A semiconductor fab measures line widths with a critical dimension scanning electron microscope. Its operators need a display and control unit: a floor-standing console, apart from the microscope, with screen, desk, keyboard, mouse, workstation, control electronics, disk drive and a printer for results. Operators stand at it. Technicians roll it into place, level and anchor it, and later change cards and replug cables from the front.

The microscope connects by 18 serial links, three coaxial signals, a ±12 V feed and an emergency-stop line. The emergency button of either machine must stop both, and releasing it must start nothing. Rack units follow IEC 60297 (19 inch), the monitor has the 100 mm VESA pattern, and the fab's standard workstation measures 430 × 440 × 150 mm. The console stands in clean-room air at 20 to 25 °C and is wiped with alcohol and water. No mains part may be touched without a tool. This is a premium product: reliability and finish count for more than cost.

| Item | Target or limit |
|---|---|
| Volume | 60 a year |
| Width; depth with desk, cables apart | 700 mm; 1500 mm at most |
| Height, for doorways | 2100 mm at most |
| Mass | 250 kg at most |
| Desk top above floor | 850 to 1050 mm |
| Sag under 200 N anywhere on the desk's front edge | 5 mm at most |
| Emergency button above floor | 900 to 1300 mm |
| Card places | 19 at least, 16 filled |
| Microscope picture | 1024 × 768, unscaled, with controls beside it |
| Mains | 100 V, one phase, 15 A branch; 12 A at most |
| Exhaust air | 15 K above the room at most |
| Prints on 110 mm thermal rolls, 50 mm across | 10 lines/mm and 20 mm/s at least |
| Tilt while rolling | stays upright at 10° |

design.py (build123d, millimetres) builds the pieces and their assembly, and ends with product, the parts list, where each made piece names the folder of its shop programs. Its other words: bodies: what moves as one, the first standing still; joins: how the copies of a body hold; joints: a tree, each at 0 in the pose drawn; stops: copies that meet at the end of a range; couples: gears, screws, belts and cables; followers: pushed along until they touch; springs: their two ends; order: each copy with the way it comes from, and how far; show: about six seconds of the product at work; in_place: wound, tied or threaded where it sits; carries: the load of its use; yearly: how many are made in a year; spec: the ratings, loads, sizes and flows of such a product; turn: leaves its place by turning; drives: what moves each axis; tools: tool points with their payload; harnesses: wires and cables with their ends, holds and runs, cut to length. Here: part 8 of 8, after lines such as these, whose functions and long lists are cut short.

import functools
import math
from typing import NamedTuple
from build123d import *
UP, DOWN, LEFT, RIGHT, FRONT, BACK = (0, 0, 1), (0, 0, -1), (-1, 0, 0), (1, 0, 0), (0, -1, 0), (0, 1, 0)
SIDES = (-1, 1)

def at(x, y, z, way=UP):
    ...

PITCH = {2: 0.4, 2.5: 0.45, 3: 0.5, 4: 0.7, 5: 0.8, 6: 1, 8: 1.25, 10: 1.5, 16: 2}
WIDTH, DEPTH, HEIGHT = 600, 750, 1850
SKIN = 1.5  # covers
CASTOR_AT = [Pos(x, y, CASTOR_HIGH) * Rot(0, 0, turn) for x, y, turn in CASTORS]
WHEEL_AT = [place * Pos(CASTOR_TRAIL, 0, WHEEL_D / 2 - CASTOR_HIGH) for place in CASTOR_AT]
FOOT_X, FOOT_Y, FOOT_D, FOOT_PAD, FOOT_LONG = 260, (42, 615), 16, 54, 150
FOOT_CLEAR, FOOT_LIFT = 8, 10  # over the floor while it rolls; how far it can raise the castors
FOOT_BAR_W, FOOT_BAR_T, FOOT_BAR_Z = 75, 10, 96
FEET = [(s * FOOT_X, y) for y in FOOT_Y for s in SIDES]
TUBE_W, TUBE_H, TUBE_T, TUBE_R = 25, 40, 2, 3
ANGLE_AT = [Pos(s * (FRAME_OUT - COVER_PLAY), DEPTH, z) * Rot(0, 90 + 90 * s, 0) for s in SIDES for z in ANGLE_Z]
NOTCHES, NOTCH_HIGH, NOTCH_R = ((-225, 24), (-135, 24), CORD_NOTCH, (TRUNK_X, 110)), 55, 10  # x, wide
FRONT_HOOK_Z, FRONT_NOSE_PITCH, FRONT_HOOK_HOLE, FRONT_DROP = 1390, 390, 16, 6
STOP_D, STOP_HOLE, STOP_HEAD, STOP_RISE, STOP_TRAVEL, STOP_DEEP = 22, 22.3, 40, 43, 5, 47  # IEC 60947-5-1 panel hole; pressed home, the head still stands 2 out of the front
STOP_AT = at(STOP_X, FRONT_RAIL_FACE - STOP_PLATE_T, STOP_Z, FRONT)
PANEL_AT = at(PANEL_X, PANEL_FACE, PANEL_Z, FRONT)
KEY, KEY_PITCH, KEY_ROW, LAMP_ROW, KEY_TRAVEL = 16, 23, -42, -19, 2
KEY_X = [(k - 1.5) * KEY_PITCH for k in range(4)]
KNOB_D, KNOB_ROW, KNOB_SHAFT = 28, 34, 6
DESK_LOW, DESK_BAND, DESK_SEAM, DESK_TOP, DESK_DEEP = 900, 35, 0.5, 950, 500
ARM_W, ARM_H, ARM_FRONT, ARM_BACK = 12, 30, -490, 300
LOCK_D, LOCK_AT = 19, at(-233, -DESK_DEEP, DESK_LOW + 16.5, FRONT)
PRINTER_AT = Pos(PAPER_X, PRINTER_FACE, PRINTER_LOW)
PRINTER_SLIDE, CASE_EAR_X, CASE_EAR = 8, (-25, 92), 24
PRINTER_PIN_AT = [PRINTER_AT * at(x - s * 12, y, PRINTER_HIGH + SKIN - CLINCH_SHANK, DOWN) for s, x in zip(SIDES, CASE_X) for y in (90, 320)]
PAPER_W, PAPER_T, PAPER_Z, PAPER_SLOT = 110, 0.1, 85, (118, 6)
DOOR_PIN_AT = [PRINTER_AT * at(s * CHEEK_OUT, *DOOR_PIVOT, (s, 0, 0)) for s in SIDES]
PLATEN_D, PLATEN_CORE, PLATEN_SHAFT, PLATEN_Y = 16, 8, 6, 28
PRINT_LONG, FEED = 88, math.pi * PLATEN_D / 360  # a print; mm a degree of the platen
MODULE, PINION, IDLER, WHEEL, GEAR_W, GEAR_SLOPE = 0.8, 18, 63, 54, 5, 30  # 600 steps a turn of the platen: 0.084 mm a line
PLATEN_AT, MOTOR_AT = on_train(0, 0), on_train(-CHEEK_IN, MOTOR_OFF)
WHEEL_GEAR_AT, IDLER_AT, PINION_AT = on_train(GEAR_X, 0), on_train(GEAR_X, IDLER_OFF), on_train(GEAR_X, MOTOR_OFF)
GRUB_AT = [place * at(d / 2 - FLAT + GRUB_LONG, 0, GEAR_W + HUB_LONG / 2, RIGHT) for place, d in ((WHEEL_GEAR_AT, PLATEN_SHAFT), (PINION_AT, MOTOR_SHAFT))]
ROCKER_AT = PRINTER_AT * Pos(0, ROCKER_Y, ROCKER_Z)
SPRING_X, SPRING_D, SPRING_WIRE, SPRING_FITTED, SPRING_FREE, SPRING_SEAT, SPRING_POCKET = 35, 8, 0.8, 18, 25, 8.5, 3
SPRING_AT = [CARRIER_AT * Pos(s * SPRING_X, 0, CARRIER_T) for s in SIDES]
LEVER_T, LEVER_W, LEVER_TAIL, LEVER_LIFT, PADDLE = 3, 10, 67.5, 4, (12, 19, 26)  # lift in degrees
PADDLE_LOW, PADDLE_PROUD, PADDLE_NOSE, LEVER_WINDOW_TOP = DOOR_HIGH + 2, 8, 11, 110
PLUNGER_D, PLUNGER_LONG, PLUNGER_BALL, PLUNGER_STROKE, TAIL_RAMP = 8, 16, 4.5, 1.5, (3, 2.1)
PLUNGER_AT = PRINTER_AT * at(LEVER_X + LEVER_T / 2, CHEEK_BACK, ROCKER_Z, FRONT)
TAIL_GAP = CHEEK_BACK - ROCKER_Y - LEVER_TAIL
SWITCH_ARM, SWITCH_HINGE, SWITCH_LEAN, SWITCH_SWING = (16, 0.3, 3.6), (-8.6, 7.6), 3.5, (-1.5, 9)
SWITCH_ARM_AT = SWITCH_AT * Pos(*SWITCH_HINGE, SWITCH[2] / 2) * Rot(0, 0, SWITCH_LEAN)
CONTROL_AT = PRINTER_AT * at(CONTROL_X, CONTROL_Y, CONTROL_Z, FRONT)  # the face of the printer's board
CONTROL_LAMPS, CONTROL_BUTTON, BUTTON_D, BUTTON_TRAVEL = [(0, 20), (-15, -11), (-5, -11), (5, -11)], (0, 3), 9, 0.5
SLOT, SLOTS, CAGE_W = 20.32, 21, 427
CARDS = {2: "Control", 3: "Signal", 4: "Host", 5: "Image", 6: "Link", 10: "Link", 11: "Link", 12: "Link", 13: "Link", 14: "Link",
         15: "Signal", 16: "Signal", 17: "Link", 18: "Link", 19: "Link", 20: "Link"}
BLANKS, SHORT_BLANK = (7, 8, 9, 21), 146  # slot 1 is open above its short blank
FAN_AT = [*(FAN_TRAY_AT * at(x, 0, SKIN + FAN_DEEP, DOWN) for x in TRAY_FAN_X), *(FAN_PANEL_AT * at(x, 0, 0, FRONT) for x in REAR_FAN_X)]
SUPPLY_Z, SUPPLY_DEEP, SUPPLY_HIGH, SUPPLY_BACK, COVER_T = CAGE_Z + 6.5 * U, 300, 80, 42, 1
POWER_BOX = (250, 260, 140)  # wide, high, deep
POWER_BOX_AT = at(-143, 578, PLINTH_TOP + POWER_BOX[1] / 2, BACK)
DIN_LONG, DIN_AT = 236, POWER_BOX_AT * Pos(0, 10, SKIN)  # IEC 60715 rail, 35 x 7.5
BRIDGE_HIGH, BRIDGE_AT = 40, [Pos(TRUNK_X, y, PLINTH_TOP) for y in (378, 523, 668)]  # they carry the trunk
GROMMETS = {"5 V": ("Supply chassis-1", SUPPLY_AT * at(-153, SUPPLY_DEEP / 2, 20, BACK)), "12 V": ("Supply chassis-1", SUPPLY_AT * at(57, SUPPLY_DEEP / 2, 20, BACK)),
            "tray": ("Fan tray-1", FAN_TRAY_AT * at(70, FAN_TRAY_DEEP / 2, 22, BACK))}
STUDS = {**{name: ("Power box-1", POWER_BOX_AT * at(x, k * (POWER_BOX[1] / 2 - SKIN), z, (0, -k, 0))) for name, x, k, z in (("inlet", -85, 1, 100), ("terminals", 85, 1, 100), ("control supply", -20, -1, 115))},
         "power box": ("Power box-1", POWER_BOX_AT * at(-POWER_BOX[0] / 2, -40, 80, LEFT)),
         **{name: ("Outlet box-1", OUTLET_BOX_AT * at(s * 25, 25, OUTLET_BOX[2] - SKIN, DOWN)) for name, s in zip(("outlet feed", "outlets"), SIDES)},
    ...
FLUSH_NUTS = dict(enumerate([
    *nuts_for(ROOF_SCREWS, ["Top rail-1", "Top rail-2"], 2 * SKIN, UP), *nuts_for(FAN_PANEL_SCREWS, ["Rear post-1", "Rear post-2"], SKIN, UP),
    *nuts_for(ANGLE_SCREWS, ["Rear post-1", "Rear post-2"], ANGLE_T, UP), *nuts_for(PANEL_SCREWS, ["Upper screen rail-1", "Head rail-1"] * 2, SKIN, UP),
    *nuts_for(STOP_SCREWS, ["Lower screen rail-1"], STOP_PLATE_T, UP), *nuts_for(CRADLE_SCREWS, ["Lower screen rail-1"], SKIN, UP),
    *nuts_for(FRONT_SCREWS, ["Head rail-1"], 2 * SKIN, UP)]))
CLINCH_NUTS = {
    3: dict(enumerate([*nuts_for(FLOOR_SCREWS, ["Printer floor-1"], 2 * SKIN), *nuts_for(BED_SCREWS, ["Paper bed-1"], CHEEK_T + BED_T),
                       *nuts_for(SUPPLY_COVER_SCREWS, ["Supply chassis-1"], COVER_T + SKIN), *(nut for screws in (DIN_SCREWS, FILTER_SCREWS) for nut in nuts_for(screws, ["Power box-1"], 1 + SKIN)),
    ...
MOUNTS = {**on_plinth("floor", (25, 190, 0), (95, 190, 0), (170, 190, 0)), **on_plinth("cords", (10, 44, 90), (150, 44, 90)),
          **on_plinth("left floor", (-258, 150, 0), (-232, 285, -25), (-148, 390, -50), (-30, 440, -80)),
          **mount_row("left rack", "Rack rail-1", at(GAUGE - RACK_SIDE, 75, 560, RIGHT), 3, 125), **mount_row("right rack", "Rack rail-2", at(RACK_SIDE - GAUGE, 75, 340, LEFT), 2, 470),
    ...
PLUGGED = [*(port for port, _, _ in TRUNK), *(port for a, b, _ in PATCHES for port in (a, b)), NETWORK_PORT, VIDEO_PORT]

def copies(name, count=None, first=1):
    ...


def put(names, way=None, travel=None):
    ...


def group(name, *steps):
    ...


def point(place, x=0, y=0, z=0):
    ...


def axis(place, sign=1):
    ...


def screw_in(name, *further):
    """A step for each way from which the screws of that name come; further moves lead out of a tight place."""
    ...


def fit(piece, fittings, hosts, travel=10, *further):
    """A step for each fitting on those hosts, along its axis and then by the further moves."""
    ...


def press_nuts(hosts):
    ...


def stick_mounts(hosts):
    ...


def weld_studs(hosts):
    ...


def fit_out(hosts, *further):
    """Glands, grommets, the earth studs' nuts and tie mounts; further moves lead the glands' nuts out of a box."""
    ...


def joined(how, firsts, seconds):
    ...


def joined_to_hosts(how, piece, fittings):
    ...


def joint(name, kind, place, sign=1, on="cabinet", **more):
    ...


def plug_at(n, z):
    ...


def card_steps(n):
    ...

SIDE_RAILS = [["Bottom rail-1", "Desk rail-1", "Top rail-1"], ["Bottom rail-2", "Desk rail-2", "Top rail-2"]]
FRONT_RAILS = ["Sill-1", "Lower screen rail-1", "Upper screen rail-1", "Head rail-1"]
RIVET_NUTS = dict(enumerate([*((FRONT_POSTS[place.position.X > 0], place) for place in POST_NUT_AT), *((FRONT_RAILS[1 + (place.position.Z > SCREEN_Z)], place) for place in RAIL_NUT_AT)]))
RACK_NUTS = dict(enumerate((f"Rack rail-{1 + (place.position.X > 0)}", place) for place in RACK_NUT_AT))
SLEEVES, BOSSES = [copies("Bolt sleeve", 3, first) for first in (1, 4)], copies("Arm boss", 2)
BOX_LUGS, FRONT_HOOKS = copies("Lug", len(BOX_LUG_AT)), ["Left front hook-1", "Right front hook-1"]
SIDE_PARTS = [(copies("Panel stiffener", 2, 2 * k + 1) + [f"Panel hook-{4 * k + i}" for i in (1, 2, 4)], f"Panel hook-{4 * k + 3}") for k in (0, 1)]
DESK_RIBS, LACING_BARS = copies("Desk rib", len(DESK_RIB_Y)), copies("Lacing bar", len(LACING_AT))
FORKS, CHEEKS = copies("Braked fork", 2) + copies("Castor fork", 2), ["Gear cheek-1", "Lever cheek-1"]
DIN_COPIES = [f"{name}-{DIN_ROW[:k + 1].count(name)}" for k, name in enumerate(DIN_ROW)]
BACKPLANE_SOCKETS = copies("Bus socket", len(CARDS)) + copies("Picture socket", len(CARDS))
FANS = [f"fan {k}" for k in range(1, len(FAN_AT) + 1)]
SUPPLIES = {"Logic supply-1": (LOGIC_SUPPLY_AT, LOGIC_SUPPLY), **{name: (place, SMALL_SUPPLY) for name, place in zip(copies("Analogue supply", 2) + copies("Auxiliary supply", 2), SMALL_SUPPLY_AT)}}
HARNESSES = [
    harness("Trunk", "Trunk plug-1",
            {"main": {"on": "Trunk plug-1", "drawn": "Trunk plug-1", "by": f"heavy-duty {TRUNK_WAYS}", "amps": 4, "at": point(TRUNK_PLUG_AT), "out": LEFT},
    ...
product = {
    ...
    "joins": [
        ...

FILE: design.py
        *([f"Mains plug-{k}", f"Outlet-{k + 2}", "press"] for k in (1, 2)),
        ["Trunk plug-1", "Roof-1", "rests"],
        *joined_to_hosts("glue", "Tie mount", MOUNTS),
        *joined("snap", copies("Outlet", 4), ["Outlet box-1"]),
        ["Mains inlet-1", "Power box-1", "snap"],
        ["Supply inlet-1", "Supply chassis-1", "snap"],
        *joined_to_hosts("snap", "Grommet", GROMMETS),
        *joined_to_hosts("weld", "Earth stud", STUDS),
        *joined_to_hosts("stake", "Rivet nut", RIVET_NUTS),
        *joined_to_hosts("stake", "Flush rivet nut", FLUSH_NUTS),
        *joined_to_hosts("press", "Rack nut", RACK_NUTS),
        *(join for d, nuts in CLINCH_NUTS.items() for join in joined_to_hosts("press", f"Clinch nut M{d}", nuts)),
        *joined("clamp", DIN_COPIES, ["DIN rail-1"]),
        ["Breaker-1", "Breaker rail-1", "clamp"],
        *joined("rests", ["Keyboard-1", "Mouse-1"], ["Desk top-1"]),
        ["Workstation-1", "Computer deck-1", "rests"],  # between its two stops, and held down by the strap
        ["Paper roll-1", "Paper trough-1", "rests"],
        ["Document sleeve-1", "Sleeve hook-1", "rests"],  # it hangs on the peg
    ],
    "joints": [
        *(joint(f"swivel {k}", "hinge", place) for k, place in enumerate(CASTOR_AT, 1)),
        *(joint(f"wheel {k}", "hinge", place * at(0, 0, 0, FRONT), on=f"swivel {k}") for k, place in enumerate(WHEEL_AT, 1)),
        # The range is the working one: a foot has no stop, and screws out if the cabinet is lifted
        *(joint(f"foot {k}", "screw", at(x, y, FOOT_BAR_Z, DOWN), pitch=PITCH[FOOT_D], range=[0, 360 * (FOOT_CLEAR + FOOT_LIFT) / PITCH[FOOT_D]]) for k, (x, y) in enumerate(FEET, 1)),
        *(joint(name, "hinge", place) for name, place in zip(FANS, FAN_AT)),
        *(joint(f"key {k}", "slide", PANEL_AT * Pos(x, KEY_ROW), -1, range=[0, KEY_TRAVEL]) for k, x in enumerate(KEY_X, 1)),
        joint("emergency stop", "slide", STOP_AT, -1, range=[0, STOP_TRAVEL], holds_by=["Emergency stop body-1", "Emergency stop head-1"]),
        joint("key switch", "hinge", LOCK_AT, -1, range=[0, 90], holds_by=["Key switch-1", "Key barrel-1"]),
        joint("knob", "hinge", PANEL_AT * Pos(0, KNOB_ROW), -1, range=[-135, 135], holds_by=["Potentiometer-1", "Potentiometer shaft-1"]),
        joint("feed button", "slide", CONTROL_AT * Pos(*CONTROL_BUTTON), -1, range=[0, BUTTON_TRAVEL]),
        joint("paper door", "hinge", DOOR_PIN_AT[1], range=[0, 90], holds_by=["Door magnet-1", "Paper door-1"]),
        joint("head lever", "hinge", ROCKER_AT * at(0, 0, 0, LEFT), range=[0, LEVER_LIFT], holds_by=["Plunger ball-1", "Head lever-1"]),
        joint("detent", "slide", PLUNGER_AT, range=[-TAIL_GAP, PLUNGER_STROKE - TAIL_GAP]),
        joint("head switch", "hinge", SWITCH_ARM_AT, range=list(SWITCH_SWING)),
        joint("platen", "hinge", PLATEN_AT, -1),
        joint("idler", "hinge", IDLER_AT, -1),
        joint("stepper", "hinge", MOTOR_AT, -1),
        joint("print", "slide", PRINTER_AT * at(0, PLATEN_Y, PAPER_Z, FRONT), range=[0, PRINT_LONG], comes_out=True),
    ],
    "stops": [{"joint": "paper door", "at": 0, "between": ["Paper door-1", "Door magnet-1"]},
              {"joint": "paper door", "at": 90, "between": ["Paper door-1", "Gear cheek-1"]},
              {"joint": "head lever", "at": LEVER_LIFT, "between": ["Lever paddle-1", "Printer shell-1"]}],
    "couples": [{"follows": "idler", "drive": "platen", "ratio": -WHEEL / IDLER, "between": ["Idler-1", "Platen gear-1"]},
                {"follows": "stepper", "drive": "idler", "ratio": -IDLER / PINION, "between": ["Pinion-1", "Idler-1"]},
                {"follows": "print", "drive": "platen", "ratio": FEED, "between": ["Print-1", "Platen sleeve-1"], "friction": True}],
    "followers": [{"joint": "detent", "between": ["Plunger ball-1", "Head lever-1"], "toward": 1},
                  {"joint": "head switch", "between": ["Head switch arm-1", "Head lever-1"], "toward": 1}],
    "springs": [{"copy": f"Head spring-{k}", "from": ["head lever", point(place)], "to": ["cabinet", point(place, z=SPRING_FITTED)]} for k, place in enumerate(SPRING_AT, 1)],
    # The stepper pulls 0.12 N m at 90 rpm, through 3 to 1; a fan's motor gives 4 W at 2800 rpm
    "drives": [{"joint": "platen", "by": ["Stepper motor-1", "Stepper shaft-1"], "rated": 0.3, "peak": 0.45, "speed": 180, "brake": False},
               *({"joint": name, "by": [f"Fan motor frame-{k}", f"Fan rotor-{k}"], "rated": 0.014, "peak": 0.028, "speed": 16800, "brake": False} for k, name in enumerate(FANS, 1))],
    "tools": [{"on": "Print-1", "at": point(PRINTER_AT, 0, 1, PAPER_Z), "payload_kg": 0.001}],
    "carries": [{"on": ["Desk top-1"], "newtons": 200}],

    # Supplies and loads
    #   100 V 15 A from the power unit, behind its emergency-off contactor (Mains feed), to the inlet: breaker C13, filter, contactor, terminals; then the five supplies (Supply feed and wires, 5.1 A)
    #     and the outlets (Outlet feed; workstation 3.5 A, monitor 0.5 A: Mains cords); 9.6 A in all, with a power factor of 0.6 in the small supplies
    #   24 V 0.5 A, control supply ahead of the console's contactor: key switch, safety relay, indicator board with the start key, contactor coil (Control loom).
    #     A thermostat at the top of the backplane lies between key and relay: at 60 C it drops the contactor, until the start key is pressed again
    #   Emergency-off: each channel of the relay runs through the button and a contact of the main unit's relay; the button's third contact lies in the main unit's loop (Control loom, Trunk).
    #     Either button stops both units; the key and the breaker switch off the console alone
    #   5 V 30 A, logic supply (Logic feed), and twice 12 V 3 A, analogue supplies (Small feeds): backplane, with 4 A in each 12 V rail, and cards, with 3 A and twice 1.5 A at each slot.
    #     The signal card in slot 15 passes the 12 V on to the column through two fuses of 1 A (Trunk)
    #   24 V 1.5 A, first auxiliary supply, by fuses of 1.5 and 1 A on the backplane: five fans at 0.3 A (Tray fans, Rear fans)
    #   24 V 2.5 A, second auxiliary supply: only the driver board (Printer leads), which feeds head and stepper. On a short this supply shuts itself off, and the fans run on
    #   5 V by USB from the workstation: keyboard, mouse (Workstation leads) and disk drive (Disk lead)
    "harnesses": HARNESSES,
    "order": [
        # Plinth, castors and feet
        put("Plinth deck-1"), *press_nuts("Plinth deck"), put(copies("Weld nut", 6), DOWN, 90), put(copies("Plinth rib", 2), DOWN, 90), put("Plinth side-1", LEFT, 20), put("Plinth side-2", RIGHT, 20),
        put(copies("Castor bearer", 2), DOWN, 30), put(copies("Foot bar", 2), LEFT, WIDTH + 10), *weld_studs("Plinth"),
        *({"put": copies("Foot boss", 2, first), "path": [[0, 0, 2], [0, -65 * s, 0], [0, 0, -50]]} for s, first in zip(SIDES, (1, 3))),
        *(put([f"Castor plate-{k}", fork, f"Castor wheel-{k}"], DOWN, 20) for k, fork in enumerate(FORKS, 1)),
        *({"put": [name], "path": [[0, 0, -14], [0, 8 * SIDES[k % 2], 0], [0, 0, -10]]} for k, name in enumerate(copies("Castor screw"))),
        *(step for k in range(1, 5) for step in (group(f"foot {k}", put(f"Levelling foot-{k}"), put(f"Foot lock nut-{k}", UP, 75)), put(f"@foot {k}", DOWN, 70))),
        # Frame
        group("right frame", put("Right post-1"), put(SIDE_RAILS[1], BACK, 20), put("Rear post-2", BACK, 20),
              put(SLEEVES[1], UP, TUBE_H + 5), put(BOSSES[1], LEFT, TUBE_W + 5), *weld_studs(("Bottom rail-2", "Top rail", "Right post"))),
        group("frame", put("Left post-1"), put(SIDE_RAILS[0], BACK, 20), put("Rear post-1", BACK, 20),
              put(SLEEVES[0], UP, TUBE_H + 5), put(BOSSES[0], RIGHT, TUBE_W + 5), *weld_studs("Bottom rail-1"), put(FRONT_RAILS + copies("Rear rail", 3), RIGHT, 20), put("@right frame", RIGHT, 20),
              *weld_studs("Head rail"), *fit("Rivet nut", RIVET_NUTS, "", 15), *fit("Flush rivet nut", FLUSH_NUTS, "", 15)),
        put("@frame", UP, 20), put(copies("Frame washer", 6), UP, 10), *screw_in("Frame bolt"), *screw_in("Lower cover screw"), *fit_out(("Plinth", "Bottom rail", "Top rail", "Left post", "Right post", "Lower screen rail", "Upper screen rail", "Head rail")),
        # Mains parts on the deck
        group("outlet box", put("Outlet box-1"), *weld_studs("Outlet box"), *fit_out("Outlet box"), put(copies("Outlet", 4), FRONT, 30)),
        put("@outlet box", UP, 50), *screw_in("Outlet box screw"),
        put("Earth bar-1", UP, 50), *screw_in("Earth bar screw"), *screw_in("Earth screw"), put(copies("Cable bridge", len(BRIDGE_AT)), UP, 50), *screw_in("Bridge screw"),
        group("power box", put("Power box-1"), *press_nuts("Power box"), put(BOX_LUGS, BACK, 30), *weld_studs("Power box"), *fit_out("Power box", [15, 0, 0], [0, POWER_BOX[2], 0]), put("Mains inlet-1", RIGHT, 30)),
        put("@power box", UP, 50), *screw_in("Power box screw", [0, 0, 50], [0, 200, 0]),
        {"put": ["Mains filter-1"], "path": [[0, 10, 0], [0, 0, 60], [0, 200, 0]]}, *screw_in("Filter screw"),
        group("switchgear", put("DIN rail-1"), *(put(name, LEFT, DIN_LONG) for name in DIN_COPIES)), put("@switchgear", BACK, 180), *screw_in("DIN rail screw"),
        group("breaker", put("Breaker bracket-1"), *press_nuts("Breaker bracket"), put("Breaker rail-1", BACK, 10), *screw_in("Breaker rail screw"), put("Breaker-1", LEFT, 50)),
        put("@breaker", BACK, 180), *screw_in("Breaker bracket screw"),
        put("Cord clamp-1", RIGHT, 20), put("Cord clamp-2", RIGHT, 20), *screw_in("Cord clamp screw"),
        # Rack
        *(step for k, way in ((1, RIGHT), (2, LEFT)) for step in (group(f"rail {k}", put(f"Rack rail-{k}"), *fit("Rack nut", RACK_NUTS, f"Rack rail-{k}"), *weld_studs(f"Rack rail-{k}")), put(f"@rail {k}", way, 40))),
        *screw_in("Rack rail screw"), *fit_out("Rack rail"),
        group("fan tray", put("Fan tray-1"), put("Fan tray front-1", FRONT, 10), *fit_out("Fan tray"), *(put([f"Fan motor frame-{k}", f"Fan rotor-{k}"], UP, 50) for k in (1, 2, 3)),
              *screw_in("Tray fan screw"), put("Fan guard-1", UP, 10), *screw_in("Guard screw")),
        put("@fan tray", FRONT, 360), *screw_in("Fan tray screw"),
        group("backplane", put("Backplane-1"), put(BACKPLANE_SOCKETS, FRONT, 10), put("Insulating strip-3", BACK, 10), put("Cage rail-5", BACK, 10), *screw_in("Brace screw")),
        *(group(f"lacing bar {k}", put(bar), *press_nuts(bar)) for k, bar in enumerate(LACING_BARS, 1)),
        group("cage", put("Cage end-1"), put(copies("Cage rail", 4), RIGHT, 10), put("Cage end-2", RIGHT, 10), put(copies("Card guide", SLOTS), UP, 6), put(copies("Card guide", SLOTS, SLOTS + 1), DOWN, 6),
              put(copies("Insulating strip", 2), BACK, 50), put("@backplane", BACK, 60), *screw_in("Cage rail screw"), *screw_in("Backplane screw"),
              *(put(f"@lacing bar {k}", BACK, 40) for k, _ in enumerate(LACING_BARS, 1)), *screw_in("Lacing bar screw")),
        put("@cage", FRONT, 400), *screw_in("Cage screw"),
        *(step for n in CARDS for step in card_steps(n)), put([*copies("Blank faceplate", len(BLANKS)), "Short faceplate-1"], FRONT, 20), *screw_in("Faceplate screw"),
        put("Rack panel-1", FRONT, 20), *screw_in("Rack panel screw"),
        group("supply unit", put("Supply chassis-1"), *press_nuts("Supply chassis"), put("Supply panel-1", FRONT, 10), *weld_studs("Supply chassis"), *fit_out("Supply chassis"), put("Supply inlet-1", BACK, 30),
              put(list(SUPPLIES), UP, 80), *screw_in("Logic supply screw"), *screw_in("Small supply screw"), put("Supply cover-1", UP, SUPPLY_HIGH), *screw_in("Supply cover screw")),
        put("@supply unit", FRONT, 430), *screw_in("Supply unit screw"),
        # Desk arms and the upper bay
        put(copies("Desk arm", 2), FRONT, ARM_BACK + 10), *screw_in("Arm screw"), put(copies("Desk bracket", 2), FRONT, 20), *screw_in("Desk bracket screw"),
        group("monitor", put(["Monitor-1", "Screen-1", "Screen gasket-1"]), put("Monitor bracket-1", BACK, 20), *screw_in("Monitor screw")), put("@monitor", BACK, 100), *screw_in("Monitor bracket screw"),
        group("drive", put("Drive cradle-1"), put("Disk drive-1", UP, 80), *screw_in("Drive screw")), put("@drive", DOWN, 30), *screw_in("Cradle screw"),
        group("stop", put("Stop plate-1"), put(["Emergency stop body-1", "Emergency stop head-1"], FRONT, 20), put("Emergency stop nut-1", BACK, 15), put("Emergency stop contacts-1", BACK, 15)),
        put("@stop", FRONT, 70), *screw_in("Stop plate screw"),
        group("indicator board", put("Indicator board-1"), put(copies("Status lamp", 4), FRONT, 10), *(put([f"Key body-{k}", f"Key-{k}"], FRONT, 25) for k in range(1, 5)),
              put(["Potentiometer-1", "Potentiometer shaft-1"], FRONT, 10)),
        group("indicator", put("Indicator plate-1"), put(copies("Indicator standoff", 4), FRONT, 16), put("@indicator board", BACK, 50), *screw_in("Indicator board screw"), put("Knob-1", FRONT, 15)),
        put("@indicator", FRONT, 30), *screw_in("Indicator plate screw"),
        group("deck", put("Computer deck-1"), *press_nuts("Computer deck"), *stick_mounts("Computer deck"), put(copies("Computer stop", 2), UP, 10), *screw_in("Computer stop screw")),
        put("@deck", UP, 40), *screw_in("Deck screw", [0, 0, 30]),
        group("strap", put("Computer strap-1"), put("Strap pad-1", DOWN, 160)),
        put("Workstation-1", UP, 40), put("@strap", UP, 160), *screw_in("Strap screw"), *stick_mounts("Computer strap"),
        # Printer
        group("platen", put("Platen shaft-1"), put("Platen sleeve-1", RIGHT, 125)),
        group("head", put("Head carrier-1"), put(["Print head-1", "Flat cable clamp-1"], DOWN, 10), *screw_in("Head screw"), put("Head shaft-1", UP, 10), *screw_in("Carrier screw")),
        group("lever cheek", put("Lever cheek-1"), put("Platen bush-2", RIGHT, 12), put("Door magnet-2", FRONT, 6)),
        group("paper bed", put("Paper bed-1"), *press_nuts("Paper bed")),
        group("paper chute", put("Paper chute-1"), put("Photo sensor-1", DOWN, 20), *screw_in("Paper sensor screw")),
        group("lever", put("Head lever-1"), put("Lever paddle-1", RIGHT, 10), *screw_in("Paddle screw")),
        group("door", put("Paper door-1"), put("Door pull-1", FRONT, 10), *screw_in("Pull screw")),
        group("mechanism", put("Gear cheek-1"), put("Platen bush-1", LEFT, 12), put("Door magnet-1", FRONT, 6), put(["Stepper motor-1", "Stepper stator-1", "Stepper shaft-1"], RIGHT, 30), *screw_in("Motor screw"),
              put("@platen", RIGHT, 30), put("@head", RIGHT, 15), put("Guide rod-1", RIGHT, 10), put("@paper bed", RIGHT, 10), put("@paper chute", RIGHT, 15), put("@lever cheek", RIGHT, 20),
              put(copies("Head spring", 2), UP, 35), put("Spring bar-1", UP, 20), *screw_in("Tie screw"), *screw_in("Bed screw"), *screw_in("Chute screw"), put("Tear blade-1", FRONT, 25), *screw_in("Blade screw"),
              put("@lever", RIGHT, 10), put("Lever washer-1", RIGHT, 5), *screw_in("Lever screw"), put(["Head switch-1", "Head switch arm-1"], RIGHT, 10), *screw_in("Sensor screw"),
              put("Detent block-1", BACK, 10), *screw_in("Detent screw"), put(["Ball plunger-1", "Plunger ball-1"], BACK, 20),
              put(["Platen gear-1", "Pinion-1"], LEFT, 16), put(copies("Gear set screw", 2), axis(GRUB_AT[0]), 8), put("Idler-1", LEFT, 20), put("Idler pin-1", LEFT, 20),
              put("@door", FRONT, 20), put("Door pin-1", LEFT, 12), put("Door pin-2", RIGHT, 12)),
        group("printer board", put("Printer board-1"), put(copies("Printer lamp", 4), FRONT, 10), put(["Feed switch-1", "Feed button-1"], FRONT, 20)),
        group("printer floor", put("Printer floor-1"), *press_nuts("Printer floor"), put(["Paper trough-1", "Board bracket-1"], UP, 30), put(copies("Printer standoff", 4), BACK, 16),
              put(copies("Driver standoff", 4), DOWN, 16), put("Driver board-1", UP, 20), *screw_in("Driver board screw"), *stick_mounts("Printer floor"),
              put("@printer board", FRONT, 25), *screw_in("Printer board screw"), put("Paper roll-1", UP, 60), put("@mechanism", UP, 130), *screw_in("Cheek screw")),
        group("printer", put("Printer shell-1"), put("Printer back-1", RIGHT, 25),
              {"put": ["@printer floor"], "path": [[0, PADDLE_PROUD + 2, 0], [0, 0, -130]]}, *screw_in("Printer floor screw")),
        # Desk
        group("desk tray", put("Desk tray-1"), put(copies("Tray corner", 2), FRONT, 15), *weld_studs("Desk tray"), *press_nuts("Desk tray"), *fit_out("Desk tray"),
              put(copies("Hanger pin", len(PRINTER_PIN_AT)), DOWN, 10),
              put(["Key switch-1", "Key barrel-1"], FRONT, 45), put("Wrist strap socket-1", FRONT, 20), put(["Key switch nut-1", "Socket nut-1"], BACK, 42)),
        put("@desk tray", FRONT, DESK_DEEP), *screw_in("Tray screw"),
        *(group(f"rib {k}", put(rib), *press_nuts(rib)) for k, rib in enumerate(DESK_RIBS, 1)),
        group("desk top", put("Desk top-1"), put(copies("Top corner", 2), FRONT, 15), *(put(f"@rib {k}", DOWN, 20) for k, _ in enumerate(DESK_RIBS, 1)), put(copies("Keyboard stop", 3), UP, 10)),
        put("@desk top", UP, 50), *screw_in("Desk top screw"),
        {"put": ["@printer"], "path": [[0, -PRINTER_SLIDE, 0], [0, 0, -20]]}, *screw_in("Printer screw"),
        {"put": ["Paper web-1"], "in_place": "threaded"}, put("Print-1", FRONT, 125),
        # Cables and covers
        group("fan panel", put("Fan panel-1"), *(put([f"Fan motor frame-{k}", f"Fan rotor-{k}"], FRONT, 20) for k in (4, 5)), *screw_in("Rear fan screw"), *stick_mounts("Fan panel")),
        put("@fan panel", BACK, 70), *screw_in("Fan panel screw"),
        group("roof", put("Roof-1"), *weld_studs("Roof"), *fit_out("Roof")), put("@roof", UP, 25),
        put([plug_at(*port) for port in PLUGGED] + copies("Mains plug", 2), FRONT, 20), put("Trunk plug-1", UP, 20),
        group("front", put("Front panel-1"), put(["Front cap-1", *FRONT_HOOKS], BACK, 30), *weld_studs("Front cap"), *fit_out("Front cap"),
              put(["Screen surround-1", "Cable curtain-1"], BACK, 3)),
        {"put": ["@front"], "path": [[0, 0, FRONT_DROP], [0, -70, 0]]}, *screw_in("Front panel screw"),
        put(["Keyboard-1", "Mouse-1"], UP, 30),
        {"put": ["Power box lid-1"], "turn": {"at": point(POWER_BOX_AT, 0, -POWER_BOX[1] / 2, POWER_BOX[2] + SKIN), "axis": LEFT, "angle": 7}, "path": [[0, 5.5, 45], [0, 80, 0]]}, *screw_in("Lid screw"),
        *(step for k, (s, (parts, hook)) in enumerate(zip(SIDES, SIDE_PARTS), 1) for step in (
            group(f"side {k}", put(f"Side panel-{k}"), put(parts, (-s, 0, 0), 30), put(hook, (-s, 0, 0), 30),
                  *weld_studs(f"Side panel-{k}"), *fit_out(f"Side panel-{k}")),
            {"put": [f"@side {k}"], "path": [[0, 0, 14], [s * 50, 0, 0]]})),
        *screw_in("Roof screw"),
        group("rear", put("Rear cover-1"), put(copies("Hood cheek", 2), BACK, 20), put("Hood-1", BACK, 80), put(copies("Cover hook", 2), FRONT, 30), *weld_studs("Rear cover"), *fit_out("Rear cover"),
              put("Notch edging-1", DOWN, NOTCH_HIGH + 10)),
        put(copies("Cover angle", len(ANGLE_AT)), BACK, 10), *screw_in("Cover angle screw"),
        {"put": ["@rear"], "path": [[0, 0, 10], [0, 60, 0]]}, *screw_in("Rear cover screw"),
        put("Sleeve hook-1", LEFT, 10), put("Document sleeve-1", LEFT, 10),
    ],
    "show": [{"move": {"key switch": 90, "key 1": KEY_TRAVEL}, "seconds": 0.5},
             {"move": {"key 1": 0, "paper door": 90, "head lever": LEVER_LIFT, "knob": 90}, "seconds": 1},
             {"move": {"paper door": 0, "head lever": 0}, "seconds": 1},
             {"move": {"platen": 630, **{name: 2520 for name in FANS}}, "seconds": 3.5, "steady": True},
             {"move": {"emergency stop": STOP_TRAVEL}, "seconds": 0.4}],
    # IP20 holds for the boxes round the mains parts; the cabinet itself stands open at the lower front and the rear window
    "spec": {"grams": 200000, "volts": 100, "watts": 800, "ip": 20,
             "mates": [["Rack rail-1", "rack 19"], ["Monitor bracket-1", "VESA 100"]],
             "loads": [{"on": "Desk top-1", "newtons": 200, "way": DOWN, "at": [0, 20 - DESK_DEEP, DESK_TOP]}]},
}
